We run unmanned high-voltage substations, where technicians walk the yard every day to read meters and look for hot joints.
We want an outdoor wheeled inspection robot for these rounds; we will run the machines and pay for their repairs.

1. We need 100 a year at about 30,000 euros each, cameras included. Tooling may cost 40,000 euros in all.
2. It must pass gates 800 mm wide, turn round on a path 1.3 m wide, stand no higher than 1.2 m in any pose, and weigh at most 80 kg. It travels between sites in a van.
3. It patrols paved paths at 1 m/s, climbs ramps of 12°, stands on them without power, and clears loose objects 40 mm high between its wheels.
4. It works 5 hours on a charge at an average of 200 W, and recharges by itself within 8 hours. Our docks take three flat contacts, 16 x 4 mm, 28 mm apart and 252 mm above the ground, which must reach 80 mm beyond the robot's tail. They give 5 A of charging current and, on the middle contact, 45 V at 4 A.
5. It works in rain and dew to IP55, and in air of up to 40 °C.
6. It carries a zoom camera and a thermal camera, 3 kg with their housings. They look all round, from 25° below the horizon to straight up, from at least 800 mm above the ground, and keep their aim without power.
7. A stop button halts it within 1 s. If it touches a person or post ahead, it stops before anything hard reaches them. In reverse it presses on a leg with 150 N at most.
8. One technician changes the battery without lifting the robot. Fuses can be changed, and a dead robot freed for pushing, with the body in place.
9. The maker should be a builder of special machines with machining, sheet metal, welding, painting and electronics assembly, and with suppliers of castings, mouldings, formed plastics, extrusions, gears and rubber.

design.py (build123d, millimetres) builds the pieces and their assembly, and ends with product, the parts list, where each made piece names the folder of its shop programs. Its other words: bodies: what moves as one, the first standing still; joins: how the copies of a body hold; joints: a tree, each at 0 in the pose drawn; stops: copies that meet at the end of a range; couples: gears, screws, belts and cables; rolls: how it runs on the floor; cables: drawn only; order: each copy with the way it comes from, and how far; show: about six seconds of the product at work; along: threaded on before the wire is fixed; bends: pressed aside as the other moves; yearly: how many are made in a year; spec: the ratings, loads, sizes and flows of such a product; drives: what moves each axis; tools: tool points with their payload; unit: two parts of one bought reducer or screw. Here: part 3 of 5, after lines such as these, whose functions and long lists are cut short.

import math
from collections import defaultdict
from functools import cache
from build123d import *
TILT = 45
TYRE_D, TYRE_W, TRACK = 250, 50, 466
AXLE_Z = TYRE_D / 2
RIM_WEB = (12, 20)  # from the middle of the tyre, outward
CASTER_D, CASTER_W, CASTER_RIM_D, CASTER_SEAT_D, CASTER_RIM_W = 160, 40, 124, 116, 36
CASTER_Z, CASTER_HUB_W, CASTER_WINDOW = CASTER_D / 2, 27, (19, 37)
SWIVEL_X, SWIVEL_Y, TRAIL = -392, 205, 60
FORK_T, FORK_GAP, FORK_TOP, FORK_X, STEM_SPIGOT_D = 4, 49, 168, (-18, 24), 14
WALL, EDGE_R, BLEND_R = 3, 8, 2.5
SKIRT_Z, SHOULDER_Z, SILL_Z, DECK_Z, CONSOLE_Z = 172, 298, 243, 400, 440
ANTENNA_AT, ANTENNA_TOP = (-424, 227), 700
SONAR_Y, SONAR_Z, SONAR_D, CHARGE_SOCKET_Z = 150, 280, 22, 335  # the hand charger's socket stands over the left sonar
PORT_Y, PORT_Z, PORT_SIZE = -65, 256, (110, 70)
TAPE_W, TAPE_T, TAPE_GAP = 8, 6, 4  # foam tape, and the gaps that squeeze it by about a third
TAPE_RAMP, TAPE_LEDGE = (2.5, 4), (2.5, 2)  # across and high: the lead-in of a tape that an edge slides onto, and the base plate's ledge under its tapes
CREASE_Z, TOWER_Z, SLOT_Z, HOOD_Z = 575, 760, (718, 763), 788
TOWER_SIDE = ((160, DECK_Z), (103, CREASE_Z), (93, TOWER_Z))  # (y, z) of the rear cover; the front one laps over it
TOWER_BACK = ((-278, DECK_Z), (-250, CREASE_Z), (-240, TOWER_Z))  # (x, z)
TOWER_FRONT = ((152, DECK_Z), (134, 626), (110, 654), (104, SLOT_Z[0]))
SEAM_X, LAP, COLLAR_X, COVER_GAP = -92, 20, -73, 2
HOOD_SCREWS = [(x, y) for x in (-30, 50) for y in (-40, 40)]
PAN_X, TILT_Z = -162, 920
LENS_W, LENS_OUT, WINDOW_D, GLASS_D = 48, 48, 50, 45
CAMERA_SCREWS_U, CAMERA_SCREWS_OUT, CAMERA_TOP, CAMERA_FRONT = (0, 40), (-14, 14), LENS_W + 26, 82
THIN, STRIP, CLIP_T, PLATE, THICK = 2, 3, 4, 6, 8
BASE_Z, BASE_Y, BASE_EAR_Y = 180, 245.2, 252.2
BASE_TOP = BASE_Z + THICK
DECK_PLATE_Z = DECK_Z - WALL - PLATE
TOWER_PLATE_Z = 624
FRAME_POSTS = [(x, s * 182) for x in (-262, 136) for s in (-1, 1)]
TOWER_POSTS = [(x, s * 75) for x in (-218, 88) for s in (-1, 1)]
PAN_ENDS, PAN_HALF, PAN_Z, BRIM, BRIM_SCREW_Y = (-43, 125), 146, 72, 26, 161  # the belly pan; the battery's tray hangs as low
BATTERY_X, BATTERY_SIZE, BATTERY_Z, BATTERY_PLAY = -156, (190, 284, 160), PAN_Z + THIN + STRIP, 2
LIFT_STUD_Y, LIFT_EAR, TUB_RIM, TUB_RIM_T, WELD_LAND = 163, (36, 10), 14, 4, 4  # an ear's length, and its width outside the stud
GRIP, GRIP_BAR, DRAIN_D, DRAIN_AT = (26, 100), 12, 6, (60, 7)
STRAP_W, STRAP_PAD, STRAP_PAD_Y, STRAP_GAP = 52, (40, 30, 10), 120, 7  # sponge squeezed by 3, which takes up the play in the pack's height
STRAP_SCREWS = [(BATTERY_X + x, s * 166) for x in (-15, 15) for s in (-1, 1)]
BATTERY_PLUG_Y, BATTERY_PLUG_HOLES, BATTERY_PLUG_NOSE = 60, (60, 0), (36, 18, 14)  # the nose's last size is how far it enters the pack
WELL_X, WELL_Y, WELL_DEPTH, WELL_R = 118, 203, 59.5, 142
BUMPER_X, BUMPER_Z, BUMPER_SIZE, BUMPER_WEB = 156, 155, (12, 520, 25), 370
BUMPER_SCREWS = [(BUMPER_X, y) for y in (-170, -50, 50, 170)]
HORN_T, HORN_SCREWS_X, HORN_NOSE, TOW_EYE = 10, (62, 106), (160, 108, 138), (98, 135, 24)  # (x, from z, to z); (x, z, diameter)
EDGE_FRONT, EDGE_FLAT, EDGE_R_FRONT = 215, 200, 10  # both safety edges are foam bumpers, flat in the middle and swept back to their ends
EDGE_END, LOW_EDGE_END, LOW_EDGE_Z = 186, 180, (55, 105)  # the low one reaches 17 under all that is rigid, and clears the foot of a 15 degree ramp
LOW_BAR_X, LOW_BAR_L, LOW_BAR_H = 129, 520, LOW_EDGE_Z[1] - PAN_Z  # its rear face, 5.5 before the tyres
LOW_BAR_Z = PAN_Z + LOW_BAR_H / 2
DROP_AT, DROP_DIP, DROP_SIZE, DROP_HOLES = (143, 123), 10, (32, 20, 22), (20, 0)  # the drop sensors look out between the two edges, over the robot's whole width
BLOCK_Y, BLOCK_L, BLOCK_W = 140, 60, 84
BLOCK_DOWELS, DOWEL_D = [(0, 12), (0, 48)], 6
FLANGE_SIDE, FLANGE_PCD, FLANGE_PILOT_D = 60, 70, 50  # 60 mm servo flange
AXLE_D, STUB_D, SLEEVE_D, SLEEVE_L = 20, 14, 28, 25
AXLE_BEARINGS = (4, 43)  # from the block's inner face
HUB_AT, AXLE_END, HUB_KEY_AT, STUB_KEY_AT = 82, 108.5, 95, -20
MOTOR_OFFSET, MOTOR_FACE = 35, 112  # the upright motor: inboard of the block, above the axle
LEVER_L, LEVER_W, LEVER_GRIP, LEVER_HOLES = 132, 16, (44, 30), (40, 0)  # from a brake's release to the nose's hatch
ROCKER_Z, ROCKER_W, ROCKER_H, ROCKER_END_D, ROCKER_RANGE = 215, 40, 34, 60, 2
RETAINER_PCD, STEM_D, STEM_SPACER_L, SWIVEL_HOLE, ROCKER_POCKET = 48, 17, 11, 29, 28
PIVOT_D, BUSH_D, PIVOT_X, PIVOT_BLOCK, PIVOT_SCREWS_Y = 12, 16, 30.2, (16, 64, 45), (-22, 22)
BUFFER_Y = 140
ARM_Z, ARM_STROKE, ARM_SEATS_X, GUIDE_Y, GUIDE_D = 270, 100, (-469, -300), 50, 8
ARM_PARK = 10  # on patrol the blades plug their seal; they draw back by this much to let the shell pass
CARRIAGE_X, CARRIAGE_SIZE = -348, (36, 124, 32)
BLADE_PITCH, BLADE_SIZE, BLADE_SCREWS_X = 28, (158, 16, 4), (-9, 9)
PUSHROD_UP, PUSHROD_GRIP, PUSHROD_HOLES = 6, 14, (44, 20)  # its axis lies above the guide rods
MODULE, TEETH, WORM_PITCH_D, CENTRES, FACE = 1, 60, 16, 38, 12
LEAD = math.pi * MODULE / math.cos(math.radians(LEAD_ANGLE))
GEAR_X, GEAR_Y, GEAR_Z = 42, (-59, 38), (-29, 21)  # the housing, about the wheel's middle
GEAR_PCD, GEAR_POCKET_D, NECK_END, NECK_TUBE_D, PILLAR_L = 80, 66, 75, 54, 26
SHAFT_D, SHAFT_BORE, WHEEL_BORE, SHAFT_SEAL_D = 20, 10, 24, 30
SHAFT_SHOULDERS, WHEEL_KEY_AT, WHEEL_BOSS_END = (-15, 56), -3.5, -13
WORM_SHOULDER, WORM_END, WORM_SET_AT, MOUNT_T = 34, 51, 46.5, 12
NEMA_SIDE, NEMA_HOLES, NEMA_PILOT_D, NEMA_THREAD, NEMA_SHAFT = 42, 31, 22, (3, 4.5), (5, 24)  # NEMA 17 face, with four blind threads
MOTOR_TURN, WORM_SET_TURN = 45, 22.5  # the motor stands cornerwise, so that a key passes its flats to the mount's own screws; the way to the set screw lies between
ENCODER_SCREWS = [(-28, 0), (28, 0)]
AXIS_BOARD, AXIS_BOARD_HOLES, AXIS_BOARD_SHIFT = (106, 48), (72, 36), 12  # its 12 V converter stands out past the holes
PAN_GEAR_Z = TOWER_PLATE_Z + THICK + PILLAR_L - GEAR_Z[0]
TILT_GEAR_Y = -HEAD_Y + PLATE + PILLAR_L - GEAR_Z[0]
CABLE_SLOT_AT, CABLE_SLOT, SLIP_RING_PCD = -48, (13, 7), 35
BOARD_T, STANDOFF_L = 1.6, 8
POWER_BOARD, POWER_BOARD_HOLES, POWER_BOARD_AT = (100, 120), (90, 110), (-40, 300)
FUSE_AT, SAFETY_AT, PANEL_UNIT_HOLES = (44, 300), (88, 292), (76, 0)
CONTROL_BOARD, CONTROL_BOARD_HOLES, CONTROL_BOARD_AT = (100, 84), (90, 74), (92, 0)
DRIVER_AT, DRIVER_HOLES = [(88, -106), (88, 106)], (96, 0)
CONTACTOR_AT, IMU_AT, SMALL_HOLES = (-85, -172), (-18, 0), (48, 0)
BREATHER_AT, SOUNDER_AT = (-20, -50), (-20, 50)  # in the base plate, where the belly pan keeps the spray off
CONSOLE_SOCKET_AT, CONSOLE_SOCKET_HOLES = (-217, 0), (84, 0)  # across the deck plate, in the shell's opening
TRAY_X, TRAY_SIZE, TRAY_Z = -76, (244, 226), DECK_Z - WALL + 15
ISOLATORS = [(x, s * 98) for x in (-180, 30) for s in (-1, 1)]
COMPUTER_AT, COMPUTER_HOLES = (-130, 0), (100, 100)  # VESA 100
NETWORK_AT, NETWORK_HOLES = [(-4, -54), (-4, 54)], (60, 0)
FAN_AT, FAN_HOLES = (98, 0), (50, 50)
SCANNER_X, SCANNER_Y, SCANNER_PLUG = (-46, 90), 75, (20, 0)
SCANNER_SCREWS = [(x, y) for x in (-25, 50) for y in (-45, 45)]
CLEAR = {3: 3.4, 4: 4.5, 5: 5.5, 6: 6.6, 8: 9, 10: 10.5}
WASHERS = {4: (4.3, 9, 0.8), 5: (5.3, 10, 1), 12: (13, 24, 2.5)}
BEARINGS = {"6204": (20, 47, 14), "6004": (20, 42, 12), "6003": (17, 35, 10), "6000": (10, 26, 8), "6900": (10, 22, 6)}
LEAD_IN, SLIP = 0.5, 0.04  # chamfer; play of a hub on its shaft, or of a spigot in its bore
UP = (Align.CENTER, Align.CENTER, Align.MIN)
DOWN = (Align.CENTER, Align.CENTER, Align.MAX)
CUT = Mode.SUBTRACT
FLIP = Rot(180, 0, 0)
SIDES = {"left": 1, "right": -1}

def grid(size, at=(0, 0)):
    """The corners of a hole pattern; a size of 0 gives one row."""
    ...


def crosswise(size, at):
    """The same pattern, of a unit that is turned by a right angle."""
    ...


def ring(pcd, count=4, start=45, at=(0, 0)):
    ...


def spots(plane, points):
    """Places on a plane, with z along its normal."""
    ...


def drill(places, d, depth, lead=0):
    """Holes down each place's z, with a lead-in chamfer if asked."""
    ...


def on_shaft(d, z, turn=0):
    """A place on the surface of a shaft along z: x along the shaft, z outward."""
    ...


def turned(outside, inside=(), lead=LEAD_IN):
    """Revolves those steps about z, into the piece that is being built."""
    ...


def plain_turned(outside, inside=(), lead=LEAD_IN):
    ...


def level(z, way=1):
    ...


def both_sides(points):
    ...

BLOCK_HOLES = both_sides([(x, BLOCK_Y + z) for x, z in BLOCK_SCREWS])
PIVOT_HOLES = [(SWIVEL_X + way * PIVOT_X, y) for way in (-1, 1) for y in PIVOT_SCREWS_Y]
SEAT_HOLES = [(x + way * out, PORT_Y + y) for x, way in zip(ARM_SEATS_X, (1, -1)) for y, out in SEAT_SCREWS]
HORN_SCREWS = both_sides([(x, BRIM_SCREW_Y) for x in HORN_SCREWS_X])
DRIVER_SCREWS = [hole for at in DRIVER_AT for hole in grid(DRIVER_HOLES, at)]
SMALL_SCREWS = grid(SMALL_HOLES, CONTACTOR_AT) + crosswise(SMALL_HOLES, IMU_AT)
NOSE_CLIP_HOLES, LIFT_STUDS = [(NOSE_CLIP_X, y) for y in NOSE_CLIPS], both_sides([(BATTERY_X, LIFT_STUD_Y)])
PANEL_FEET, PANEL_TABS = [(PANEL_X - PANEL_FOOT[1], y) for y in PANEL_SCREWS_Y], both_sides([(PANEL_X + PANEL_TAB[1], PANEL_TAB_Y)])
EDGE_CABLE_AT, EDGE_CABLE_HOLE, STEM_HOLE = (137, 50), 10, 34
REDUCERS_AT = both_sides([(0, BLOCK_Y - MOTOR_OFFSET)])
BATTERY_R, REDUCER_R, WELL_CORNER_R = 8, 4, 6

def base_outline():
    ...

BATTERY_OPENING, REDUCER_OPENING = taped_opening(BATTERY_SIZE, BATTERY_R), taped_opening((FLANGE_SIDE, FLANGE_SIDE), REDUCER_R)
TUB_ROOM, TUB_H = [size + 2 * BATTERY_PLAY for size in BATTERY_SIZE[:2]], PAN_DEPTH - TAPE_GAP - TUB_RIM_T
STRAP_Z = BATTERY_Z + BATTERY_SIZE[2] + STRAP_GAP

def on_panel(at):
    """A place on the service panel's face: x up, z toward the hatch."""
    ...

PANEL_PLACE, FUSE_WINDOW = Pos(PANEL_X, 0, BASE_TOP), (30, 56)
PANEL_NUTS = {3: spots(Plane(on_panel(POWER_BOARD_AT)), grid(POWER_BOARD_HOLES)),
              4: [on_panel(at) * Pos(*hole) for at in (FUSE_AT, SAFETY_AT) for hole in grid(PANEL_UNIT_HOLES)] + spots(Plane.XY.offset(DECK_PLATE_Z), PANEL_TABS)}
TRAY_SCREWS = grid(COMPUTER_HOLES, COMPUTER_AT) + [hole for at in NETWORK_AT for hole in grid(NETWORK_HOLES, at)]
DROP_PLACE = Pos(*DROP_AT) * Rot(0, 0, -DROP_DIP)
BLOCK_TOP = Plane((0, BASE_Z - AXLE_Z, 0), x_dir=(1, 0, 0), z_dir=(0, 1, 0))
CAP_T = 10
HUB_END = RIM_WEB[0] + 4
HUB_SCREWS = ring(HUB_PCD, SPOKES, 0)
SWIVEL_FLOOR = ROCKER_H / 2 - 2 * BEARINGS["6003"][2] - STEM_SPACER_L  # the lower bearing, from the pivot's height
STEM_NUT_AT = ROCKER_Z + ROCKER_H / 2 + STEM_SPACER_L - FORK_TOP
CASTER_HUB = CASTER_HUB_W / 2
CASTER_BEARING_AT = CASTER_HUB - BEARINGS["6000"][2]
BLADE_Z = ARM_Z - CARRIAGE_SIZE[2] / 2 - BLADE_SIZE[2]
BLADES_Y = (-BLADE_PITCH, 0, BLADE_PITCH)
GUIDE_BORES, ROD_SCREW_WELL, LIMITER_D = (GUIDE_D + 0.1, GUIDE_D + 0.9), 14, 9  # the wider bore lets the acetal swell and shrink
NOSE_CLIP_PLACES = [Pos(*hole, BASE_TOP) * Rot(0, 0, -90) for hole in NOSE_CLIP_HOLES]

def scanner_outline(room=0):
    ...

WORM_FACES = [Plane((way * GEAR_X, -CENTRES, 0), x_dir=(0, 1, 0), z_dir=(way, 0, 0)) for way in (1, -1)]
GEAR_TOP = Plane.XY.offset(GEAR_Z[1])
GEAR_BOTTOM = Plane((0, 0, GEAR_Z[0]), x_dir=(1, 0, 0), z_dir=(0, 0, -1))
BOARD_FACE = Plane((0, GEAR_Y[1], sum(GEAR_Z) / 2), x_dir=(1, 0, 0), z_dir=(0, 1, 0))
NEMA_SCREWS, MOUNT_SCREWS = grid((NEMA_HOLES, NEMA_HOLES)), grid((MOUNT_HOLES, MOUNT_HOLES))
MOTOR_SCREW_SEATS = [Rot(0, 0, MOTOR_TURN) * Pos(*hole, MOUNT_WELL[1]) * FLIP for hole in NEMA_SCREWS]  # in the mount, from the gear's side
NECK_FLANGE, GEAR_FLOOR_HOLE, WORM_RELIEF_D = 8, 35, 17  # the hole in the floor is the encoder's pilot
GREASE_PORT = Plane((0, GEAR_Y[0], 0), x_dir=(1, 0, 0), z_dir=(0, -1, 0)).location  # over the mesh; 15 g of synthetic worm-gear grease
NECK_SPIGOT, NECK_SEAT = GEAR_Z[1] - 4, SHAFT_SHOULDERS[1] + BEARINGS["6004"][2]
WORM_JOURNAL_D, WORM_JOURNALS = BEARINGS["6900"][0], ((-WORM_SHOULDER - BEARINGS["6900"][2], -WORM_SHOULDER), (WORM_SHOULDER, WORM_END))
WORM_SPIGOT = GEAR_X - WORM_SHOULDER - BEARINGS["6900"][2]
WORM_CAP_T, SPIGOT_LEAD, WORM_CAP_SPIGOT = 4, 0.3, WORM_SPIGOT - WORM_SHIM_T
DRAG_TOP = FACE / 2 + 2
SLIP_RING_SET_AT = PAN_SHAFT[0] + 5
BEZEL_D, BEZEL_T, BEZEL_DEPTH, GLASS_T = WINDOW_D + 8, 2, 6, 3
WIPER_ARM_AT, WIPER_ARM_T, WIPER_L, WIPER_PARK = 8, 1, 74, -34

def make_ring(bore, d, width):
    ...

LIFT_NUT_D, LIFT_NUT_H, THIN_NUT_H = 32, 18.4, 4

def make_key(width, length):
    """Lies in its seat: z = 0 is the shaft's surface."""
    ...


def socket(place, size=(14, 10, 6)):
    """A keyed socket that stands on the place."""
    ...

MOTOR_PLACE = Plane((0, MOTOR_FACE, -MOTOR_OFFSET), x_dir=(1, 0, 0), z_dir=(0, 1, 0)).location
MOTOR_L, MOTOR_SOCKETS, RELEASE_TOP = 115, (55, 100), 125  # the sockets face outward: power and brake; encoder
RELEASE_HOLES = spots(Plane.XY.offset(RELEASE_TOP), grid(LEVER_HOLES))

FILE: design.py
def make_drive_stator():
    with BuildPart() as motor:
        Box(FLANGE_SIDE, FLANGE_SIDE, MOTOR_L, align=UP)
        with Locations([(x, y, 8) for x, y in grid((FLANGE_SIDE, FLANGE_SIDE))]):
            Box(21, 21, MOTOR_L, align=UP, mode=CUT)
        Cylinder(FLANGE_PILOT_D / 2 - 0.02, 3, align=DOWN)
        drill(spots(Plane.XY.offset(8), ring(FLANGE_PCD)), CLEAR[5], 8)
        drill([level(-3, -1).location], STUB_D + 0.2, 100)
        drill([Pos(0, 0, 65.2)], 30.4, 50.4)
        for z in MOTOR_SOCKETS:
            socket(Plane((0, -30, z), x_dir=(1, 0, 0), z_dir=(0, -1, 0)).location, (18, 14, 10))
        with Locations((0, 0, RELEASE_TOP)):  # the brake's hand release, which latches
            Cylinder(8, RELEASE_TOP - MOTOR_L, align=DOWN)
            Box(56, 12, 4, align=DOWN)
        drill(RELEASE_HOLES, 4, 4)
    return motor.part


def make_drive_rotor():
    with BuildPart() as rotor:
        turned([(STUB_D, -30, 96), (30, 15, 65)], lead=0)
        with Locations(on_shaft(STUB_D, -18)):
            add(make_key(5, 20))
    return rotor.part


HEAD_MOTOR_L, HEAD_MOTOR_SOCKET = 56, (-11, 44)
HEAD_MOTOR_HOLES = [Pos(*hole) * FLIP for hole in NEMA_SCREWS]


def make_head_stator():
    with BuildPart() as motor:
        Box(NEMA_SIDE, NEMA_SIDE, HEAD_MOTOR_L, align=UP)
        chamfer(motor.edges().filter_by(Axis.Z), 4)
        Cylinder(NEMA_PILOT_D / 2 - 0.02, 2, align=DOWN)
        drill(HEAD_MOTOR_HOLES, *NEMA_THREAD)
        drill([level(-2, -1).location], NEMA_SHAFT[0] + 0.2, 50)
        drill([Pos(0, 0, 36.2)], 20.4, 26.4)
        socket(Plane((NEMA_SIDE / 2, *HEAD_MOTOR_SOCKET), x_dir=(0, 0, 1), z_dir=(1, 0, 0)).location, (16, 8, 6))
    return motor.part


def make_head_rotor():
    d, length = NEMA_SHAFT
    with BuildPart() as rotor:
        turned([(d, -length, 47), (20, 10, 36)], lead=0)
        with Locations((0.5 - d / 2, 0, -length)):
            Box(1, d, 20, align=(Align.MAX, Align.CENTER, Align.MIN), mode=CUT)
    return rotor.part


def make_encoder_stator():
    with BuildPart() as encoder:
        Cylinder(23, 7, align=UP)
        Cylinder((GEAR_FLOOR_HOLE - SLIP) / 2, 1.5, align=DOWN)
        with BuildSketch():
            SlotCenterToCenter(56, 9)
        extrude(amount=3)
        Hole(15.3)
        drill(spots(Plane.XY.offset(3), ENCODER_SCREWS), CLEAR[3], 3)
        socket(Plane((0, -22, 3.5), x_dir=(1, 0, 0), z_dir=(0, -1, 0)).location, (10, 4, 6))
    return encoder.part


ENCODER_SET_AT = 9.5


def make_encoder_rotor():
    with BuildPart() as rotor:
        turned([(30, 0.5, 12)], [(SHAFT_D, 0.5, 12)], 0)
        drill([on_shaft(30, ENCODER_SET_AT, 90)], 3, 15)
    return rotor.part


def make_slip_ring_stator():
    with BuildPart() as capsule:
        turned([(44, -3, 0), (22, -30, -3)], [(SHAFT_BORE + 0.2, -22.2, 0)], 0)
        drill(spots(Plane.XY, ring(SLIP_RING_PCD, 3, 90)), CLEAR[4], 3)
    return capsule.part


SLIP_RING_REACH = THICK + 12


def make_slip_ring_rotor():
    return plain_turned([(SHAFT_BORE - 0.05, -22, SLIP_RING_REACH)], lead=0)


def eared_case(size, holes, sockets):
    """A closed unit on a foot that has two ears; its sockets stand on top."""
    with BuildPart() as unit:
        with BuildSketch():
            RectangleRounded(*size[:2], 3)
        extrude(amount=size[2])
        with BuildSketch():
            RectangleRounded(holes[0] + 10, size[1], 3)
        extrude(amount=3)
        drill(spots(Plane.XY.offset(3), grid(holes)), CLEAR[4], 3)
        for at in sockets:
            socket(Pos(*at, size[2]))
    return unit.part


def tapped_case(size, holes, sockets, fins=0):
    """A closed unit that is screwed down from below."""
    with BuildPart() as unit:
        with BuildSketch():
            RectangleRounded(*size[:2], 4)
        extrude(amount=size[2])
        if fins:
            with Locations((-12, 0, size[2])), GridLocations(0, 8, 1, fins):
                Box(size[0] - 32, 2, 10, align=UP)
        drill([Pos(*hole) * FLIP for hole in grid(holes)], 4, 8)
        for at in sockets:
            socket(Pos(*at, size[2]))
    return unit.part


DRIVER_SIZE, DRIVER_SOCKETS = (84, 96, 32), [(-28, 30), (-28, 0), (-28, -30), (20, -20), (20, 20), (-2, 0)]  # motor, encoder, CAN, minus, plus, safety controller
CONTACTOR_SIZE, IMU_SIZE, JUNCTION_SIZE = (36, 40, 44), (36, 36, 20), (36, 24, 14)
TWO_SOCKETS, COIL_SOCKETS = [(-9, 0), (9, 0)], [(-9, -10), (9, -10), (0, 10)]
SAFETY_SIZE = 66, 44, 70
SAFETY_SOCKETS = {"supply": (-24, 10), "contactor": (-8, 10), "sounder": (8, 10), "console": (24, 10), "right driver": (-24, -10), "left driver": (-8, -10), "edges": (8, -10)}
FUSE_SIZE, FUSE_TERMINALS = (64, 36, 24), {"battery": (0, -7), "contactor": (-18, 7), "board": (18, -7), "drive bus": (0, 7), "converter": (18, 7)}
CONSOLE_SOCKET_SIZE, CONSOLE_SOCKETS = (72, 24, 20), {"reset": (-27, 0), "loom": (-9, 0), "stop": (9, 0), "power": (27, 0)}
COMPUTER_SIZE, COMPUTER_SOCKETS = (126, 170, 48), [(53, y) for y in (-60, -20, 20, 60)]
NETWORK_SIZE, NETWORK_SOCKETS = (86, 60, 26), [(x, y) for x in (-28, 0, 28) for y in (-16, 16)]
RADIO_SOCKETS = [(-28, -16), (-28, 16), (0, 0), (28, 0)]
BATTERY_PLUG_SIZE, BATTERY_SOCKETS = (46, 28, 16), [(-15, 0), (0, 0), (15, 0)]  # plus, minus, CAN
CONTACTS, CONTACT_D, CONTACT_ROOT, CONTACT_WIPE, NOSE_GAP = [(-9, 0), (9, 0)], 6, 10, 8, 3  # the plug's two power pins meet their sockets after its nose has entered the pack


def make_fuse_block():
    """Its three blade fuses pull out toward the hatch; its terminals lie behind the panel."""
    with BuildPart() as fuses:
        add(eared_case(FUSE_SIZE, PANEL_UNIT_HOLES, ()))
        with Locations((0, 0, FUSE_SIZE[2])), GridLocations(18, 0, 3, 1):
            Box(5, 19, 7, align=UP)
        with Locations(list(FUSE_TERMINALS.values())):
            Box(14, 10, 6, align=DOWN)
    return fuses.part


def make_battery():
    """Its socket is sunk in its top, behind a funnel."""
    length, width, depth = BATTERY_PLUG_NOSE
    with BuildPart() as pack:
        with BuildSketch():
            RectangleRounded(*BATTERY_SIZE[:2], BATTERY_R)
        extrude(amount=BATTERY_SIZE[2])
        with BuildSketch(Plane.XY.offset(BATTERY_SIZE[2])):
            with Locations((0, BATTERY_PLUG_Y)):
                RectangleRounded(width + 1, length + 1, 3.5)
        extrude(amount=-depth - NOSE_GAP, mode=CUT)
        chamfer(pack.edges().group_by(Axis.Z)[-1], 3)
        drill(spots(Plane.XY.offset(BATTERY_SIZE[2] - depth - NOSE_GAP), [(y, BATTERY_PLUG_Y + x) for x, y in CONTACTS]), CONTACT_D, CONTACT_WIPE + 2)
    return pack.part


def make_battery_plug():
    """Its nose floats in the case by 3 each way."""
    length, width, depth = BATTERY_PLUG_NOSE
    with BuildPart() as plug:
        add(eared_case(BATTERY_PLUG_SIZE, BATTERY_PLUG_HOLES, BATTERY_SOCKETS))
        with BuildSketch():
            RectangleRounded(length, width, 3)
        extrude(amount=-STRIP - STRAP_GAP - depth)
        chamfer(plug.edges().group_by(Axis.Z)[0], 2)
        drill(from_below(CONTACTS, -STRIP - STRAP_GAP - depth), CONTACT_D, CONTACT_ROOT)
    return plug.part


def make_fan():
    with BuildPart() as fan:
        with BuildSketch():
            RectangleRounded(60, 60, 4)
            Circle(28, mode=CUT)
            Circle(13)
            with PolarLocations(20, 4, 45):
                Rectangle(20, 3)
        extrude(amount=15)
        drill(spots(Plane.XY.offset(15), grid(FAN_HOLES)), CLEAR[4], 15)
    return fan.part


LIMITER_HEAD = 1

def make_compression_limiter():
    return plain_turned([(LIMITER_D, 0, PUSHROD_GRIP), (ROD_SCREW_WELL - 0.4, PUSHROD_GRIP, PUSHROD_GRIP + LIMITER_HEAD)], [(6.4, 0, PUSHROD_GRIP + LIMITER_HEAD)], 0)


def make_grommet():
    return plain_turned([(EDGE_CABLE_HOLE + 0.4, -THICK, 0), (EDGE_CABLE_HOLE + 3, 0, 2)], [(3, -THICK, 2)], 0.3)


def make_oval_grommet():
    with BuildPart() as grommet:
        with BuildSketch(Plane.XY.offset(-3)):
            SlotOverall(CABLE_SLOT[0] + 0.4, CABLE_SLOT[1] + 0.4)
            offset(amount=-1.2, mode=CUT)
        extrude(amount=3.5)
    return grommet.part


def tape(outline, height=TAPE_W, inside=False, keep=None):
    """Foam tape on edge round an outline, or inside it, at its free thickness; its top is a ramp. keep is the plane before which it lies."""
    free = offset(outline, -TAPE_T if inside else TAPE_T)
    lean = math.degrees(math.atan2(*TAPE_RAMP))
    with BuildPart() as strip:
        extrude(outline if inside else free, height)
        extrude(free if inside else outline, height, mode=CUT)
        top = strip.faces().sort_by(Axis.Z)[-1]
        chamfer((top.inner_wires()[0] if inside else top.outer_wire()).edges(), TAPE_RAMP[0], angle=90 - lean, reference=top)
        if keep:
            split(bisect_by=keep, keep=Keep.TOP)
    return strip.part


def make_front_tape():
    return tape(base_outline(), THICK - TAPE_LEDGE[1], keep=Plane.YZ.offset(WELL_X))


def make_rear_tape():
    return tape(base_outline(), THICK - TAPE_LEDGE[1], keep=Plane.ZY.offset(WELL_X))


def make_battery_tape():
    """Lies flat on the tray's flange."""
    with BuildPart() as strip:
        with BuildSketch():
            add(offset(BATTERY_OPENING, 1 + TAPE_W))
            offset(amount=-TAPE_W, mode=CUT)
        extrude(amount=TAPE_T)
    return strip.part


def make_reducer_tape():
    return tape(REDUCER_OPENING, inside=True)


def make_scanner_tape():
    return tape(scanner_outline())


def make_neck_tape():
    with BuildSketch() as neck:
        Circle(NECK_TUBE_D / 2)
    return tape(neck.sketch)


def make_well_tape():
    """Lies flat round the base plate's notch for the left wheel, out to the flare."""
    with BuildPart() as strip:
        with BuildSketch():
            with Locations((0, WELL_Y + 1 - TAPE_W)):
                RectangleRounded(2 * (WELL_X + TAPE_W), 2 * WELL_DEPTH, TAPE_W + 2, align=(Align.CENTER, Align.MIN))
            offset(amount=-TAPE_W, mode=CUT)
        extrude(amount=TAPE_T)
        split(bisect_by=Plane.XZ.offset(-BASE_EAR_Y - TAPE_GAP), keep=Keep.TOP)
    return strip.part


def make_tower_tape():
    """Lies flat on the deck under both covers, 6 wide and 3 thick."""
    rear, front, half = TOWER_BACK[0][0] - 1, TOWER_FRONT[0][0] + 1, TOWER_SIDE[0][0] + 0.5
    with BuildPart() as strip:
        with BuildSketch() as outline:
            with Locations((rear, 0)):
                Rectangle(front - rear, 2 * half, align=(Align.MIN, Align.CENTER))
            with Locations((front, 0)):
                Rectangle(front - SEAM_X + LAP / 2, 2 * (half + WALL), align=(Align.MAX, Align.CENTER))
            fillet(outline.vertices().group_by(Axis.X)[0] + outline.vertices().group_by(Axis.X)[-1], EDGE_R + 1)
            offset(amount=-6, mode=CUT)
        extrude(amount=COVER_GAP + 1)
    return strip.part


def make_felt_ring():
    return make_ring(20, STEM_HOLE + 0.2, THICK)


def make_drag_spring():
    return plain_turned([(54, DRAG_TOP, NECK_SPIGOT)], [(46, DRAG_TOP, NECK_SPIGOT)], 0)


def make_isolator():
    with BuildPart() as mount:
        turned([(4, -PLATE, 0), (15, 0, 15)], [(4, 9, 15)], 0)
    return mount.part


def make_standoff():
    with BuildPart() as post:
        with BuildSketch():
            RegularPolygon(2.75, 6, major_radius=False)
        extrude(amount=STANDOFF_L)
        Cylinder(1.5, 6, align=DOWN)
        drill([Pos(0, 0, STANDOFF_L)], 3, 6)
    return post.part


SCANNER_H = HOOD_Z - WALL - TOWER_PLATE_Z - THICK


def make_scanner():
    with BuildPart() as scanner:
        extrude(scanner_outline(), SCANNER_H)
        drill([Pos(*hole) * FLIP for hole in SCANNER_SCREWS], 6, 12)
        drill(spots(Plane.XY.offset(SCANNER_H), HOOD_SCREWS), 4, 10)
        socket(Pos(*SCANNER_PLUG) * FLIP, (20, 14, 12))
    return scanner.part


PUSHROD_L = 185


def make_pushrod_case():
    """z runs back from the flange, away from the rod's tip."""
    with BuildPart() as case:
        with BuildSketch():
            RectangleRounded(PUSHROD_HOLES[0] + 10, 36, 4)
        extrude(amount=9)
        Cylinder(18, PUSHROD_L, align=UP)
        drill([level(0, -1).location], 14.2, 125 + ARM_PARK)
        drill([Pos(*hole) * FLIP for hole in grid(PUSHROD_HOLES)], 4, 9)
        socket(Pos(0, 0, PUSHROD_L))
        with BuildSketch(Plane.XY.offset(PUSHROD_L)):  # the hand drive, for a 4 mm key
            with Locations((0, -11)):
                RegularPolygon(2, 6, major_radius=False)
        extrude(amount=-6, mode=CUT)
    return case.part


ROD_OUT = ARM_SEATS_X[1] + STRIP - CARRIAGE_X - CARRIAGE_SIZE[0] / 2


def make_pushrod_rod():
    return plain_turned([(14, -ROD_OUT, 124)], [(6, -ROD_OUT, 14 - ROD_OUT)], 0)


def make_drop_sensor():
    """It looks along x."""
    with BuildPart() as sensor:
        Box(*DROP_SIZE, align=UP)
        drill(spots(Plane.YZ.offset(DROP_SIZE[0] / 2), [(y, DROP_SIZE[2] / 2) for y in (-5, 5)]), 7, 1)
        drill(spots(Plane.XY.offset(DROP_SIZE[2]), grid(DROP_HOLES)), CLEAR[3], DROP_SIZE[2])
    return sensor.part


def make_safety_edge(length, height, rear, end):
    """Foam with a switching strip under its skin; the origin lies in the middle of its back."""
    half = [(0, length / 2), (end - rear, length / 2), (EDGE_FRONT - rear, EDGE_FLAT / 2)]
    with BuildPart() as edge:
        with BuildSketch() as plan:
            Polygon(*[(x, -y) for x, y in half], *reversed(half), align=None)
            fillet(plan.vertices().group_by(Axis.X)[-1], EDGE_FLAT / 2)
        extrude(amount=height / 2, both=True)
        fillet([e for e in edge.edges() if e.bounding_box().size.Z < 1 and e.center().X > end - rear], EDGE_R_FRONT)
    return edge.part


def make_charge_socket():
    """With its screw cap on."""
    return plain_turned([(SONAR_D, -22, 0), (28, 0, 3), (25, 3, 12)])


def make_breather():
    return plain_turned([(22, -16, 0), (27, 0, 7)], [(14, -16, 3)])


def make_sounder():
    return plain_turned([(22, -30, 0), (28, 0, 10)], [(6, 7, 10)])


def make_drain_valve():
    return plain_turned([(DRAIN_D + 0.3, -THIN, 0), (8, 0, 4)], [(3, -THIN, 3)], 0.3)


THUMB_SCREW_L = STRIP + WASHERS[5][2] + PLATE


def make_thumb_screw():
    return plain_turned([(5, -THUMB_SCREW_L, 0), (10, 0, 3), (18, 3, 10)])


HEATER_T = 1.5


def make_window_heater():
    return make_ring(GLASS_D - 3, WINDOW_D - 1, HEATER_T)


def make_sonar():
    return plain_turned([(SONAR_D, -22, 0), (SONAR_D + 5, 0, 2.5)], [(SONAR_D - 6, 2, 2.5)])


ANTENNA_L = ANTENNA_TOP - SHOULDER_Z


def make_antenna():
    """Foot, spring, collar, tube and cap."""
    coils = [(22, z, z + 4) for z in range(38, 130, 8)]
    return plain_turned([(16, -14, 0), (22, 0, 12), (18, 12, 22), (24, 22, 34), (17, 34, 134), *coils, (23, 134, 162), (20, 162, ANTENNA_L - 20), (23, ANTENNA_L - 20, ANTENNA_L)], lead=0)


def make_stop_switch():
    return plain_turned([(22, -46, 0), (30, 0, 14), (20, 14, 26)], lead=0)


def make_stop_mushroom():
    with BuildPart() as head:
        turned([(32, 16, 28), (42, 28, 48)], [(20, 16, 26)], 0)
        fillet(head.edges().sort_by(Axis.Z)[-1], 9)
    return head.part


def make_deck_switch():
    with BuildPart() as switch:
        turned([(16, -30, 0), (28, 0, 22), (16, 22, 42)], lead=0)
        fillet(switch.edges().sort_by(Axis.Z)[-1], 6)
    return switch.part


CAMERA_HOLES = [Plane((u, CAMERA_TOP - LENS_W, out), z_dir=(0, 1, 0)).location for u in CAMERA_SCREWS_U for out in CAMERA_SCREWS_OUT]


def camera(body, lens):
    """Hangs from its top face; x is the line of sight, z points outward."""
    top, front = CAMERA_TOP - LENS_W, CAMERA_FRONT
    with BuildPart() as unit:
        with Locations((front - lens[1], top, 0)):
            Box(body[0], 2 * top, body[1], align=(Align.MAX, Align.MAX, Align.CENTER))
        with Locations(Plane.YZ.offset(front)):
            Cylinder(lens[0] / 2, lens[1], align=DOWN)
            Cylinder(lens[0] / 2 - 3, 2, align=DOWN, mode=CUT)
        drill(CAMERA_HOLES, 3, 7)
        socket(Plane((front - lens[1] - body[0], 0, 0), x_dir=(0, 0, 1), z_dir=(-1, 0, 0)).location)
    return unit.part


ZOOM_CAMERA, THERMAL_CAMERA = ((84, 50), (44, 14)), ((58, 46), (46, 34))


def make_lamp():
    """Stands on its hollow stud; it shines along x."""
    with BuildPart() as lamp:
        with Locations(Plane((-8, 0, 21), z_dir=(1, 0, 0))):
            Cylinder(17, 62, align=UP)
        with Locations(Plane((54, 0, 21), z_dir=(1, 0, 0))):
            Cylinder(14, 2, align=DOWN, mode=CUT)
        Cylinder(8, 8, align=UP)
        Cylinder(5, 9, align=DOWN)
    return lamp.part


def make_wiper_motor():
    return plain_turned([(24, -46, -WALL), (10, -WALL, 6)], [(6.2, -20.2, 6)], 0)


def make_wiper_shaft():
    with BuildPart() as shaft:
        turned([(6, -20, WIPER_ARM_AT + WIPER_ARM_T)], [(3, WIPER_ARM_AT - 7, WIPER_ARM_AT + WIPER_ARM_T)], 0)
        with Locations([(0, way * 3, WIPER_ARM_AT) for way in (1, -1)]):
            Box(8, 2, WIPER_ARM_T, align=UP, mode=CUT)
    return shaft.part


def make_wiper_blade():
    """Its lip folds over on a thin neck, and stands 0.4 further out than the glass lets it."""
    lip = BEZEL_T - WIPER_ARM_AT - 0.4
    with BuildPart() as blade:
        with BuildSketch(Plane.YZ.offset(WIPER_L - 42)):
            half = [(2, 0), (2, -1.5), (0.3, -1.5), (0.3, -2.5), (1.2, -2.5), (0.3, lip)]
            Polygon(*[(-y, z) for y, z in half], *reversed(half), align=None)
        extrude(amount=42)
    return blade.part


def make_microphone():
    return plain_turned([(10, -16, 0), (18, 0, 14)], [(12, 13, 14)])


# ================================================================ where each copy stands, in the order in which it is fitted
PLACES, BODIES, JOINS = defaultdict(list), defaultdict(list, frame=[]), []
ABOVE, BELOW, AHEAD, BEHIND = [0, 0, 1], [0, 0, -1], [1, 0, 0], [-1, 0, 0]


def xyz(vector):
    return [round(v, 4) for v in Vector(vector)]


def point(place, *at):
    return xyz((place * Pos(*at)).position)


def way(place, *direction):
    """A direction of that place (its z, if none is given) in the product's frame."""
    return xyz((place * Pos(*(direction or (0, 0, 1)))).position - place.position)


def fit(piece, places, body="frame", join=None):
    """Notes copies of a piece on a body, with their join to another copy, and gives their names."""
    names = []
    for place in places if isinstance(places, list) else [places]:
        PLACES[piece].append(place)
        names.append(f"{piece}-{len(PLACES[piece])}")
    BODIES[body] += names
    JOINS.extend([name, *join] for name in names if join)
    return names


def put(names, direction=None, travel=0, **more):
    return {"put": names, "from": direction, "travel": travel, **more} if direction else {"put": names}


def group(name, steps, direction, travel):
    """What is built on the bench first, and then fitted as one."""
    return [{"group": name, "steps": steps}, put([f"@{name}"], direction, travel)]


def slide_on(piece, places, travel, body="frame", join=None, back=False):
    """One step for each direction in which copies come along their own z."""
    steps = defaultdict(list)
    for place in places:
        steps[tuple(way(place, 0, 0, -1 if back else 1))] += fit(piece, place, body, join)
    return [put(names, list(direction), travel) for direction, names in steps.items()]


def screws(name, places, body="frame"):
    return slide_on(name, places, int(name.rpartition("x")[2]) + 3, body)


def sealed_screws(d, length, places, body="frame"):
    """Button screws through the outer skin, each on a nylon washer."""
    return [*slide_on(f"Sealing washer M{d}", places, 5, body), *screws(f"Button screw M{d}x{length}", [p * Pos(0, 0, WASHERS[d][2]) for p in places], body)]


def stick_on(piece, places, to):
    return {"put": fit(piece, places, join=(to, "glue")), "in_place": "wound"}  # the tape comes off its roll and is stuck on as it goes


def clinch_nuts(size, places, sheet):
    """Pressed into the back of a 3 mm sheet, behind those places on its face."""
    return slide_on(f"Clinch nut M{size}", [p * Pos(0, 0, -STRIP) * FLIP for p in places], 4, join=(sheet[0], "press"))


def bearing(name, place, housing, housing_body, shaft, shaft_body):
    """Both rings of a ball bearing. One of them is pressed on the housing or the shaft that is named; the other slides on, and lies between shoulders."""
    return fit(f"{name} outer", place, housing_body, housing and (housing, "press")) + fit(f"{name} inner", place, shaft_body, shaft and (shaft, "press"))


def from_above(points, z):
    return spots(Plane.XY.offset(z), points)


def from_below(points, z):
    return [Pos(x, y, z) * FLIP for x, y in points]


def across(side, x, y, z):
    """A place on that side of the robot whose z points outward and whose y points up."""
    return Plane((x, SIDES[side] * y, z), x_dir=(-SIDES[side], 0, 0), z_dir=(0, SIDES[side], 0)).location


def axle_place(side):
    return across(side, 0, BLOCK_Y, AXLE_Z)


def wheel_place(side):
    return across(side, 0, TRACK / 2, AXLE_Z)


def wheel_drive(side):
    at, hub_at, wheel, rotor = axle_place(side), wheel_place(side), f"{side} wheel", f"{side} rotor"
    out, inward, motor = way(at), way(at, 0, 0, -1), at * MOTOR_PLACE
    housing, axle, cap = fit("Axle block", at), fit("Axle", at, wheel), fit("Seal cap", at * Pos(0, 0, BLOCK_L))
    sleeves = [at * Pos(0, 0, z + BEARINGS["6204"][2]) for z in AXLE_BEARINGS]
    bearings = [bearing("Axle bearing", at * Pos(0, 0, z), None, "frame", axle[0], wheel) for z in AXLE_BEARINGS]
    reducer = fit("Reducer case", at) + fit("Reducer output", at, wheel) + fit("Reducer input", motor, rotor)
    spindle = [put(axle), put(bearings[0], out, 110), *slide_on("Axle sleeve", sleeves[:1], 95, wheel), put(bearings[1], out, 70),
               *slide_on("Key 5x25", [at * on_shaft(STUB_D, STUB_KEY_AT)], 8, wheel)]
    seal = slide_on("Axle seal", [at * Pos(0, 0, BLOCK_L + 3)], 10, join=(cap[0], "press"))
    steps = [put(housing), *slide_on("Dowel", [at * p * Pos(0, 0, -9) for p in spots(BLOCK_TOP, [(x, -z) for x, z in BLOCK_DOWELS])], 12, join=(housing[0], "press")),
             *group(f"{side} spindle", spindle, inward, 112), put(reducer, inward, 48), *group(f"{side} seal cap", [put(cap), *seal], out, 55),
             *screws("Cap screw M5x80", [at * p for p in from_above(ring(FLANGE_PCD), BLOCK_L + CAP_T)]),
             *slide_on("Axle sleeve", sleeves[1:], 55, wheel), *slide_on("Key 6x20", [at * on_shaft(AXLE_D, HUB_KEY_AT)], 8, wheel),
             *slide_on("Wheel hub", [hub_at], 30, wheel), *slide_on("End washer", [hub_at * Pos(0, 0, HUB_END)], 5, wheel),
             *screws("Countersunk screw M8x20", [hub_at * Pos(0, 0, HUB_END + 7)], wheel)]
    return [*group(f"{side} drive", steps, BELOW, 65),
            *screws("Cap screw M8x25", from_above([hole for hole in BLOCK_HOLES if hole[1] * SIDES[side] > 0], BASE_TOP)),
            put(fit("Drive motor stator", motor) + fit("Drive motor rotor", motor, rotor), ABOVE, 35),
            *screws("Cap screw M5x16", [motor * p for p in from_above(ring(FLANGE_PCD), 8)])]


def drive_wheel(side):
    at, wheel = wheel_place(side), f"{side} wheel"
    rim = fit("Drive rim", at, wheel)
    tyred = [put(rim), *slide_on("Drive tyre", [at], TYRE_W + 2, wheel, (rim[0], "glue"))]
    return [*group(f"{side} tyred rim", tyred, way(at), 70), *screws("Button screw M6x16", [at * p for p in from_above(HUB_SCREWS, RIM_WEB[1])], wheel)]


ROCKER_PLACE = Pos(SWIVEL_X, 0, ROCKER_Z)


def swivel_place(side):
    return Pos(SWIVEL_X, SIDES[side] * SWIVEL_Y, 0)


def caster_axle_place(side):
    return across(side, SWIVEL_X - TRAIL, SWIVEL_Y, CASTER_Z)


def rocker():
    beam, top = fit("Rocker", ROCKER_PLACE, "rocker"), ROCKER_Z + ROCKER_H / 2
    ends = [ROCKER_PLACE * Plane((s * ROCKER_W / 2, 0, 0), z_dir=(s, 0, 0)).location for s in (1, -1)]
    steps = [put(beam), *slide_on("Pivot bush", ends, 20, "rocker", (beam[0], "press"))]
    for side in SIDES:
        at, fork, width = swivel_place(side), f"{side} fork", BEARINGS["6003"][2]
        lower, upper = (bearing("Swivel bearing", at * Pos(0, 0, z), beam[0], "rocker", None, fork) for z in (ROCKER_Z + SWIVEL_FLOOR, top - width))
        steps += [put(lower, ABOVE, 35), *slide_on("Stem spacer", [at * Pos(0, 0, top - width - STEM_SPACER_L)], 25, fork), put(upper, ABOVE, 14),
                  *slide_on("Bearing retainer", [at * Pos(0, 0, top)], 5, "rocker"),
                  *screws("Button screw M4x12", [at * p for p in from_above(ring(RETAINER_PCD), top + STRIP)], "rocker")]
    blocks = [Pos(SWIVEL_X + s * PIVOT_X, 0, BASE_TOP) for s in (1, -1)]
    steps += [put(fit("Pivot pin", ROCKER_PLACE * Rot(0, 90, 0)), AHEAD, 65), put(fit("Pivot block", blocks[0]), AHEAD, 20), put(fit("Pivot block", blocks[1]), BEHIND, 20),
              *screws("Set screw M5x10", [p * Pos(0, 0, ROCKER_Z - BASE_TOP + PIVOT_D / 2 - 0.02 + 10) for p in blocks])]
    buffers = fit("Buffer", from_below(both_sides([(SWIVEL_X, BUFFER_Y)]), BASE_TOP), join=("Base plate-1", "glue"))
    return [put(buffers, ABOVE, 10), *group("rocker", steps, ABOVE, 20), *screws("Cap screw M6x20", from_below(PIVOT_HOLES, BASE_Z))]


def caster(side):
    at, axle_at, fork, wheel = swivel_place(side), caster_axle_place(side), f"{side} fork", f"{side} caster"
    out, inward, half = way(axle_at), way(axle_at, 0, 0, -1), FORK_GAP / 2 + FORK_T
    crown, rim = fit("Fork crown", at * Pos(0, 0, FORK_TOP), fork), fit("Caster rim", axle_at, wheel)
    legs = fit("Fork leg", [at * Pos(0, y, FORK_TOP) * Rot(90, 0, 0) for y in (half, -FORK_GAP / 2)], fork, (crown[0], "weld"))  # fillet welds
    seat = lambda z: axle_at * Pos(0, 0, z)
    hub = [put(rim), put(bearing("Caster bearing", seat(-CASTER_HUB), rim[0], wheel, None, fork), inward, 15), *slide_on("Caster spacer", [seat(-CASTER_BEARING_AT)], 26, fork),
           put(bearing("Caster bearing", seat(CASTER_BEARING_AT), rim[0], wheel, None, fork), out, 15), *slide_on("Caster tyre", [axle_at], CASTER_W + 2, wheel, (rim[0], "press")),
           *slide_on("Caster spacer", [seat(CASTER_HUB)], 8, fork), *slide_on("Caster spacer", [seat(-FORK_GAP / 2)], 8, fork, back=True)]
    steps = [put(crown), *slide_on("Caster stem", [at * Pos(0, 0, FORK_TOP)], 10, fork, (crown[0], "weld")), put(legs, BELOW, 5),
             *group(f"{side} caster wheel", hub, BELOW, 100), *screws("Button screw M10x70", [seat(half)], fork), *slide_on("Lock nut M10", [seat(-half) * FLIP], 16, fork)]
    nut_z = FORK_TOP + STEM_NUT_AT
    return [*group(f"{side} fork", steps, BELOW, 90), *slide_on("Stem spacer", [at * Pos(0, 0, nut_z - STEM_SPACER_L)], 32, fork),
            *slide_on("Washer M12", [at * Pos(0, 0, nut_z)], 20, fork), *slide_on("Lock nut M12", [at * Pos(0, 0, nut_z + 2.5)], 18, fork)]


def base():
    plate, ledge = "Base plate-1", Pos(0, 0, BASE_Z + TAPE_LEDGE[1])
    return [put(fit("Base plate", Pos(0, 0, BASE_Z))), stick_on("Front tape", ledge, plate), stick_on("Rear tape", ledge, plate),
            stick_on("Reducer tape", from_below(REDUCERS_AT, BASE_TOP), plate), stick_on("Well tape", on_either_side(0, 0, BASE_TOP), plate),
            *slide_on("Breather", from_below([BREATHER_AT], BASE_Z), 20), *slide_on("Sounder", from_below([SOUNDER_AT], BASE_Z), 34),
            *slide_on("Panel nut M22", from_above([BREATHER_AT, SOUNDER_AT], BASE_TOP), 26),
            put(fit("Nose clip", NOSE_CLIP_PLACES), ABOVE, 10), *screws("Button screw M4x10", from_above(NOSE_CLIP_HOLES, BASE_TOP + CLIP_T)),
            *slide_on("Felt ring", from_above(both_sides([(SWIVEL_X, SWIVEL_Y)]), BASE_Z), 10, join=(plate, "glue"))]


def on_horn(side, place=Location(), out=0):
    """A place of the bumper's horn on that side, so far out from its middle plane, with z outward."""
    return Pos(0, SIDES[side] * (BRIM_SCREW_Y + out), 0) * Rot(90, 0, 0) * place * Rot(180 * (side == "left"), 0, 0)


def bumpers():
    """The low edge meets whatever the belly pan can't clear."""
    bar, low_at = fit("Bumper bar", Pos(BUMPER_X, 0, BASE_Z) * Plane.YZ.location), Pos(LOW_BAR_X, 0, LOW_BAR_Z) * Plane.YZ.location
    upper = [put(bar), put(fit("Safety edge", Pos(BUMPER_X + BUMPER_SIZE[0] / 2, 0, BUMPER_Z), join=(bar[0], "glue")), AHEAD, 10)]
    low_bar, eyes = fit("Low bar", low_at), [on_horn(side, DROP_PLACE, HORN_T / 2) for side in SIDES]
    lower = [put(low_bar), put(fit("Bumper horn", [Pos(0, s * BRIM_SCREW_Y, 0) * Rot(90, 0, 0) for s in SIDES.values()]), BEHIND, 35),
             *screws("Countersunk screw M5x20", [low_at * Pos(s * BRIM_SCREW_Y, 0, THICK) for s in SIDES.values()]),
             put(fit("Low safety edge", Pos(LOW_BAR_X + THICK, 0, sum(LOW_EDGE_Z) / 2), join=(low_bar[0], "glue")), AHEAD, 30),
             *slide_on("Drop sensor", eyes, 5), *screws("Cap screw M3x30", [eye * Pos(*hole, DROP_SIZE[2]) for eye in eyes for hole in grid(DROP_HOLES)])]
    return [*group("bumper", upper, BELOW, 15), *screws("Cap screw M5x16", from_above(BUMPER_SCREWS, BASE_TOP)), put(fit("Belly pan", Pos(0, 0, PAN_Z)), BELOW, 112),
            *group("low bumper", lower, BELOW, 112), *screws("Cap screw M6x25", from_above(HORN_SCREWS, BASE_TOP))]


def battery_strap():
    """Strap and plug above the base plate, and the lift studs under it. Each stud's nut locks it, and is the stop that leaves the tray's tape its 4 mm."""
    strap, plug = fit("Battery strap", Pos(BATTERY_X, 0, BASE_TOP)), Pos(BATTERY_X, BATTERY_PLUG_Y, STRAP_Z + STRIP) * Rot(0, 0, 90)
    pads, holes = from_below(both_sides([(BATTERY_X, STRAP_PAD_Y)]), STRAP_Z), spots(Plane(plug), grid(BATTERY_PLUG_HOLES))
    steps = [put(strap), *clinch_nuts(4, holes, strap), *slide_on("Strap pad", pads, 50, join=(strap[0], "glue")),
             *slide_on("Battery plug", [plug], 28), *screws("Button screw M4x10", [hole * Pos(0, 0, 3) for hole in holes]),
             *slide_on("Battery contact", [plug * pin for pin in from_below(CONTACTS, -STRIP - STRAP_GAP - BATTERY_PLUG_NOSE[2])], CONTACT_ROOT + 2, join=("Battery plug-1", "press"))]
    return [*slide_on("Lift stud", from_above(LIFT_STUDS, BASE_TOP), 12, back=True), *slide_on("Thin nut M8", from_below(LIFT_STUDS, BASE_Z), 112),
            *group("strap", steps, ABOVE, 10), *screws("Button screw M5x10", from_above(STRAP_SCREWS, BASE_TOP + STRIP))]


def battery():
    """With the robot on its wheels, the tray slides in on the floor from behind, until its ears take the studs above the lift nuts.

    Turned by hand (0.1 N m), these raise it 71 onto its plug and its seal, and let it down again; once fitted, they and their lock nuts stay on the studs."""
    tray, rim_z = fit("Battery tray", Pos(BATTERY_X, 0, PAN_Z)), PAN_Z + TUB_H
    ends = [across(side, BATTERY_X, TUB_ROOM[1] / 2, PAN_Z + THIN) for side in SIDES]
    steps = [put(tray), *slide_on("Tray end", ends, 10, join=(tray[0], "weld")), *slide_on("Tray flange", [Pos(BATTERY_X, 0, rim_z)], 10, join=(tray[0], "weld"))]
    for k, end in enumerate(ends, 1):
        JOINS.append([f"Tray end-{k}", "Tray flange-1", "weld"])
        steps += slide_on("Drain valve", [end * Pos(*DRAIN_AT, THIN)], 8, join=(f"Tray end-{k}", "press"))
    steps += [stick_on("Battery tape", Pos(BATTERY_X, 0, rim_z + TUB_RIM_T), "Tray flange-1"),
              *slide_on("Battery pad", [Pos(BATTERY_X, 0, PAN_Z + THIN)], 112, join=(tray[0], "glue")), *slide_on("Battery", [Pos(BATTERY_X, 0, BATTERY_Z)], 112)]
    return [{"group": "battery", "steps": steps}, {"put": ["@battery"], "path": [[0, 0, 1 - PAN_Z], [-500, 0, 0]]},
            *slide_on("Lift nut", from_below(LIFT_STUDS, rim_z), 104), *slide_on("Thin nut M8", from_below(LIFT_STUDS, rim_z - LIFT_NUT_H), 86)]


PUSHROD_PLACE = Plane((ARM_SEATS_X[1] + STRIP, PORT_Y, ARM_Z + PUSHROD_UP), x_dir=(0, 1, 0), z_dir=(1, 0, 0)).location


def charging_arm():
    rear, front = ARM_SEATS_X
    facing = lambda x, s, points: [Plane((x, PORT_Y + y, ARM_Z + z), z_dir=(s, 0, 0)).location for y, z in points]
    guides = [(-GUIDE_Y, 0), (GUIDE_Y, 0)]
    carriage = [put(fit("Blade carriage", Pos(CARRIAGE_X, PORT_Y, ARM_Z), "charging arm")),
                put(fit("Charging blade", from_above([(CARRIAGE_X, PORT_Y + y) for y in BLADES_Y], BLADE_Z), "charging arm"), BELOW, 5),
                *screws("Button screw M4x12", from_below([(CARRIAGE_X + x, PORT_Y + y) for x in BLADE_SCREWS_X for y in BLADES_Y], BLADE_Z), "charging arm")]
    steps = [put(fit("Arm seat", Pos(front, PORT_Y, BASE_TOP) * Rot(0, 0, 180))),
             put(fit("Pushrod case", PUSHROD_PLACE) + fit("Pushrod rod", PUSHROD_PLACE, "charging arm"), AHEAD, 40),
             *screws("Button screw M4x10", facing(front, -1, grid(PUSHROD_HOLES, (0, PUSHROD_UP)))),
             put(fit("Guide rod", facing(rear, 1, guides)), BEHIND, 10), *screws("Button screw M4x12", facing(front + STRIP, 1, guides)),
             *group("carriage", carriage, BEHIND, 145),
             *slide_on("Compression limiter", facing(CARRIAGE_X + CARRIAGE_SIZE[0] / 2, -1, [(0, PUSHROD_UP)]), CARRIAGE_SIZE[0] + 2, "charging arm"),
             *screws("Cap screw M6x25", facing(CARRIAGE_X + CARRIAGE_SIZE[0] / 2 - PUSHROD_GRIP - LIMITER_HEAD, -1, [(0, PUSHROD_UP)]), "charging arm"),
             put(fit("Arm seat", Pos(rear, PORT_Y, BASE_TOP)), BEHIND, 45), *screws("Button screw M4x12", facing(rear - STRIP, -1, guides))]
    return [*group("charging arm", steps, ABOVE, 90), *screws("Button screw M5x10", from_above(SEAT_HOLES, BASE_TOP + STRIP))]


def board_on_standoffs(name, face, holes, body="frame"):
    feet = [face * Pos(*hole) for hole in grid(holes)]
    return [*slide_on("Standoff", feet, 9, body), *slide_on(name, [face * Pos(0, 0, STANDOFF_L)], 5, body),
            *screws("Button screw M3x6", [p * Pos(0, 0, STANDOFF_L + BOARD_T) for p in feet], body)]


def service_panel():
    """Fuses, safety controller and power board face the nose's hatch, and come out through it."""
    panel = fit("Service panel", PANEL_PLACE)
    steps = [put(panel), *clinch_nuts(3, PANEL_NUTS[3], panel), *clinch_nuts(4, PANEL_NUTS[4], panel),
             *slide_on("Main fuse", [on_panel(FUSE_AT)], 10), *slide_on("Safety controller", [on_panel(SAFETY_AT)], 10),
             *screws("Button screw M4x10", [on_panel(at) * Pos(*hole, 3) for at in (FUSE_AT, SAFETY_AT) for hole in grid(PANEL_UNIT_HOLES)]),
             *board_on_standoffs("Power board", on_panel(POWER_BOARD_AT), POWER_BOARD_HOLES)]
    return [*group("service panel", steps, ABOVE, 180), *screws("Button screw M5x10", from_above(PANEL_FEET, BASE_TOP + STRIP))]


def low_electrics():
    on_base = lambda at, turn=0: Pos(*at, BASE_TOP) * Rot(0, 0, turn)
    levers = from_above(REDUCERS_AT, AXLE_Z + MOTOR_FACE + RELEASE_TOP)
    return [*slide_on("Grommet", from_above(both_sides([EDGE_CABLE_AT]), BASE_TOP), 10, join=("Base plate-1", "press")), *slide_on("Servo driver", from_above(DRIVER_AT, BASE_TOP), 10),
            *slide_on("Contactor", [on_base(CONTACTOR_AT)], 10), *slide_on("Inertial unit", [on_base(IMU_AT, 90)], 10),
            *screws("Button screw M4x10", from_above(DRIVER_SCREWS + SMALL_SCREWS, BASE_TOP + 3)),
            *board_on_standoffs("Control board", on_base(CONTROL_BOARD_AT), CONTROL_BOARD_HOLES), *service_panel(),
            *slide_on("Release lever", levers, 10), *screws("Button screw M4x8", [lever * Pos(*hole, STRIP) for lever in levers for hole in grid(LEVER_HOLES)])]

def deck():
    top, tray_top = DECK_PLATE_Z + PLATE, TRAY_Z + THIN
    tray = [put(fit("Electronics tray", Pos(TRAY_X, 0, TRAY_Z))), *slide_on("Computer", [Pos(*COMPUTER_AT, tray_top)], 15),
            *slide_on("Ethernet switch", [Pos(*NETWORK_AT[0], tray_top)], 15), *slide_on("Radio", [Pos(*NETWORK_AT[1], tray_top)], 15),
            *screws("Button screw M4x8", from_below(TRAY_SCREWS, TRAY_Z))]
    steps = [put(fit("Deck plate", Pos(0, 0, DECK_PLATE_Z))), *slide_on("Tower post", from_above(TOWER_POSTS, top), 10), *screws("Cap screw M6x20", from_below(TOWER_POSTS, DECK_PLATE_Z)),
             *slide_on("Fan", [Pos(*FAN_AT, top)], 10), *screws("Cap screw M4x20", from_above(grid(FAN_HOLES, FAN_AT), top + 15)),
             *slide_on("Console socket", [Pos(*CONSOLE_SOCKET_AT, top) * Rot(0, 0, 90)], 10), *screws("Button screw M4x8", from_above(crosswise(CONSOLE_SOCKET_HOLES, CONSOLE_SOCKET_AT), top + 3)),
             *slide_on("Isolator", from_above(ISOLATORS, top), 10), *group("tray", tray, ABOVE, 220), *screws("Button screw M4x6", from_above(ISOLATORS, tray_top))]
    return [*slide_on("Frame post", from_above(FRAME_POSTS, BASE_TOP), 10), *screws("Cap screw M6x20", from_below(FRAME_POSTS, BASE_Z)),
            *group("deck", steps, ABOVE, 20), *screws("Countersunk screw M6x20", from_above(FRAME_POSTS, top)), *screws("Button screw M4x12", from_above(PANEL_TABS, top))]


PAN_GEAR = Pos(PAN_X, 0, PAN_GEAR_Z)
TILT_GEAR = Plane((PAN_X, TILT_GEAR_Y, TILT_Z), x_dir=(0, 0, -1), z_dir=(0, 1, 0)).location
TILT_TURN = 270 - TILT  # the shaft's keys point along the line of sight
HEAD_MOTOR_PLACE = WORM_FACES[0].location * Pos(0, 0, MOUNT_T) * Rot(0, 0, MOTOR_TURN)
ENCODER_PLACE = GEAR_BOTTOM.location


def worm_gear(axis, at, body, turn):
    """The steps that build one worm gear on that body; its shaft stands turned by so much."""
    spun, worm_body, top, bottom = at * Rot(0, 0, turn), f"{axis} worm", way(at), way(at, 0, 0, -1)
    near, far = (at * face.location for face in WORM_FACES)
    worm_at = near * Pos(0, 0, -GEAR_X) * Rot(0, 0, -TEETH * turn % 360)
    housing, neck, shaft, worm = fit("Worm housing", at, body), fit("Bearing neck", at, body), fit(f"{axis.title()} shaft", spun, axis), fit("Worm", worm_at, worm_body)
    spindle = [put(shaft), *slide_on("Key 8x18", [spun * on_shaft(WHEEL_BORE, WHEEL_KEY_AT)], 8, axis),
               *slide_on("Worm wheel", [spun], 105, axis, (shaft[0], "glue"), back=True),  # retaining compound fills the key's play
               *slide_on("Wheel spacer", [spun], 90, axis, back=True), *slide_on("Drag washer", [at], 105, body),
               put(bearing("Shaft bearing", at * Pos(0, 0, SHAFT_SHOULDERS[0] - BEARINGS["6004"][2]), None, body, shaft[0], axis), bottom, 85),
               put(bearing("Shaft bearing", at * Pos(0, 0, SHAFT_SHOULDERS[1]), None, body, shaft[0], axis), top, 55)]
    seats = [bearing("Worm bearing", face * Pos(0, 0, WORM_SHOULDER - GEAR_X), None, body, worm[0], worm_body) for face in (near, far)]
    motor = fit("Head motor stator", at * HEAD_MOTOR_PLACE, body) + fit("Head motor rotor", worm_at * Pos(0, 0, GEAR_X + MOUNT_T) * Rot(0, 0, WORM_SET_TURN), worm_body)
    mounted = [put(fit("Motor mount", near, body)), put(motor, way(near), 28), *screws("Cap screw M3x12", [near * seat for seat in MOTOR_SCREW_SEATS], body)]
    encoder = fit("Encoder stator", at * ENCODER_PLACE, body) + fit("Encoder rotor", spun * ENCODER_PLACE, axis)
    return [put(housing), *group(f"{axis} spindle", spindle, top, 120), *slide_on("Drag spring", [at], 105, body), put(neck, top, 95),
            *screws("Cap screw M4x16", [at * p for p in spots(GEAR_TOP.offset(NECK_FLANGE), ring(GEAR_PCD))], body),
            *slide_on("Shaft seal", [at * Pos(0, 0, NECK_END - 5)], 40, body, (neck[0], "press")),
            put(worm, way(near), 88, lead=round(LEAD, 4), at=point(worm_at, 0, 0, 0)), put(seats[0], way(near), 20), put(seats[1], way(far), 12),
            *slide_on("Worm shim", [far * Pos(0, 0, -WORM_SPIGOT)], 5, body), *sealed_screws(5, 10, [at * GREASE_PORT], body),
            *slide_on("Worm cap", [far], 5, body), *screws("Cap screw M3x12", [far * p for p in from_above(NEMA_SCREWS, WORM_CAP_T)], body),
            *group(f"{axis} motor", mounted, way(near), 26), *screws("Cap screw M3x20", [near * p for p in from_above(MOUNT_SCREWS, MOUNT_T)], body),
            *slide_on("Set screw M3x3", [worm_at * on_shaft(WORM_JOURNAL_D, WORM_SET_AT, 180 + WORM_SET_TURN)], 28, worm_body),
            put(encoder, bottom, 68), *screws("Button screw M3x8", [at * ENCODER_PLACE * p for p in from_above(ENCODER_SCREWS, 3)], body),
            *screws("Set screw M3x5", [spun * ENCODER_PLACE * on_shaft(30 - SLIP, ENCODER_SET_AT, 90)], axis),
            *board_on_standoffs("Axis board", at * BOARD_FACE.location, AXIS_BOARD_HOLES, body),
            *slide_on("Gear pillar", [at * p for p in spots(GEAR_BOTTOM, ring(GEAR_PCD))], 5, body)]


def tower_top():
    under, at = TOWER_PLATE_Z, Pos(PAN_X, 0, TOWER_PLATE_Z)
    steps = [put(fit("Tower plate", Pos(0, 0, under))), *group("pan gear", worm_gear("pan", PAN_GEAR, "frame", 0), ABOVE, 10),
             *screws("Cap screw M5x45", from_below(ring(GEAR_PCD, at=(PAN_X, 0)), under)),
             put(fit("Slip ring stator", at) + fit("Slip ring rotor", at, "pan"), BELOW, 25), *screws("Button screw M4x10", from_below(ring(SLIP_RING_PCD, 3, 90, (PAN_X, 0)), under - 3)),
             *screws("Set screw M3x5", [PAN_GEAR * on_shaft(SHAFT_D - 0.05, SLIP_RING_SET_AT)], "pan"),
             *slide_on("Laser scanner", [Pos(0, 0, under + THICK)], 16), *screws("Cap screw M6x16", from_below(SCANNER_SCREWS, under)),
             stick_on("Scanner tape", Pos(0, 0, SLOT_Z[0] - TAPE_W / 2), "Laser scanner-1"), stick_on("Neck tape", PAN_GEAR * Pos(0, 0, NECK_END - TAPE_W), "Bearing neck-1")]
    return [*group("tower top", steps, ABOVE, 40), *screws("Cap screw M6x20", from_above(TOWER_POSTS, under + THICK))]
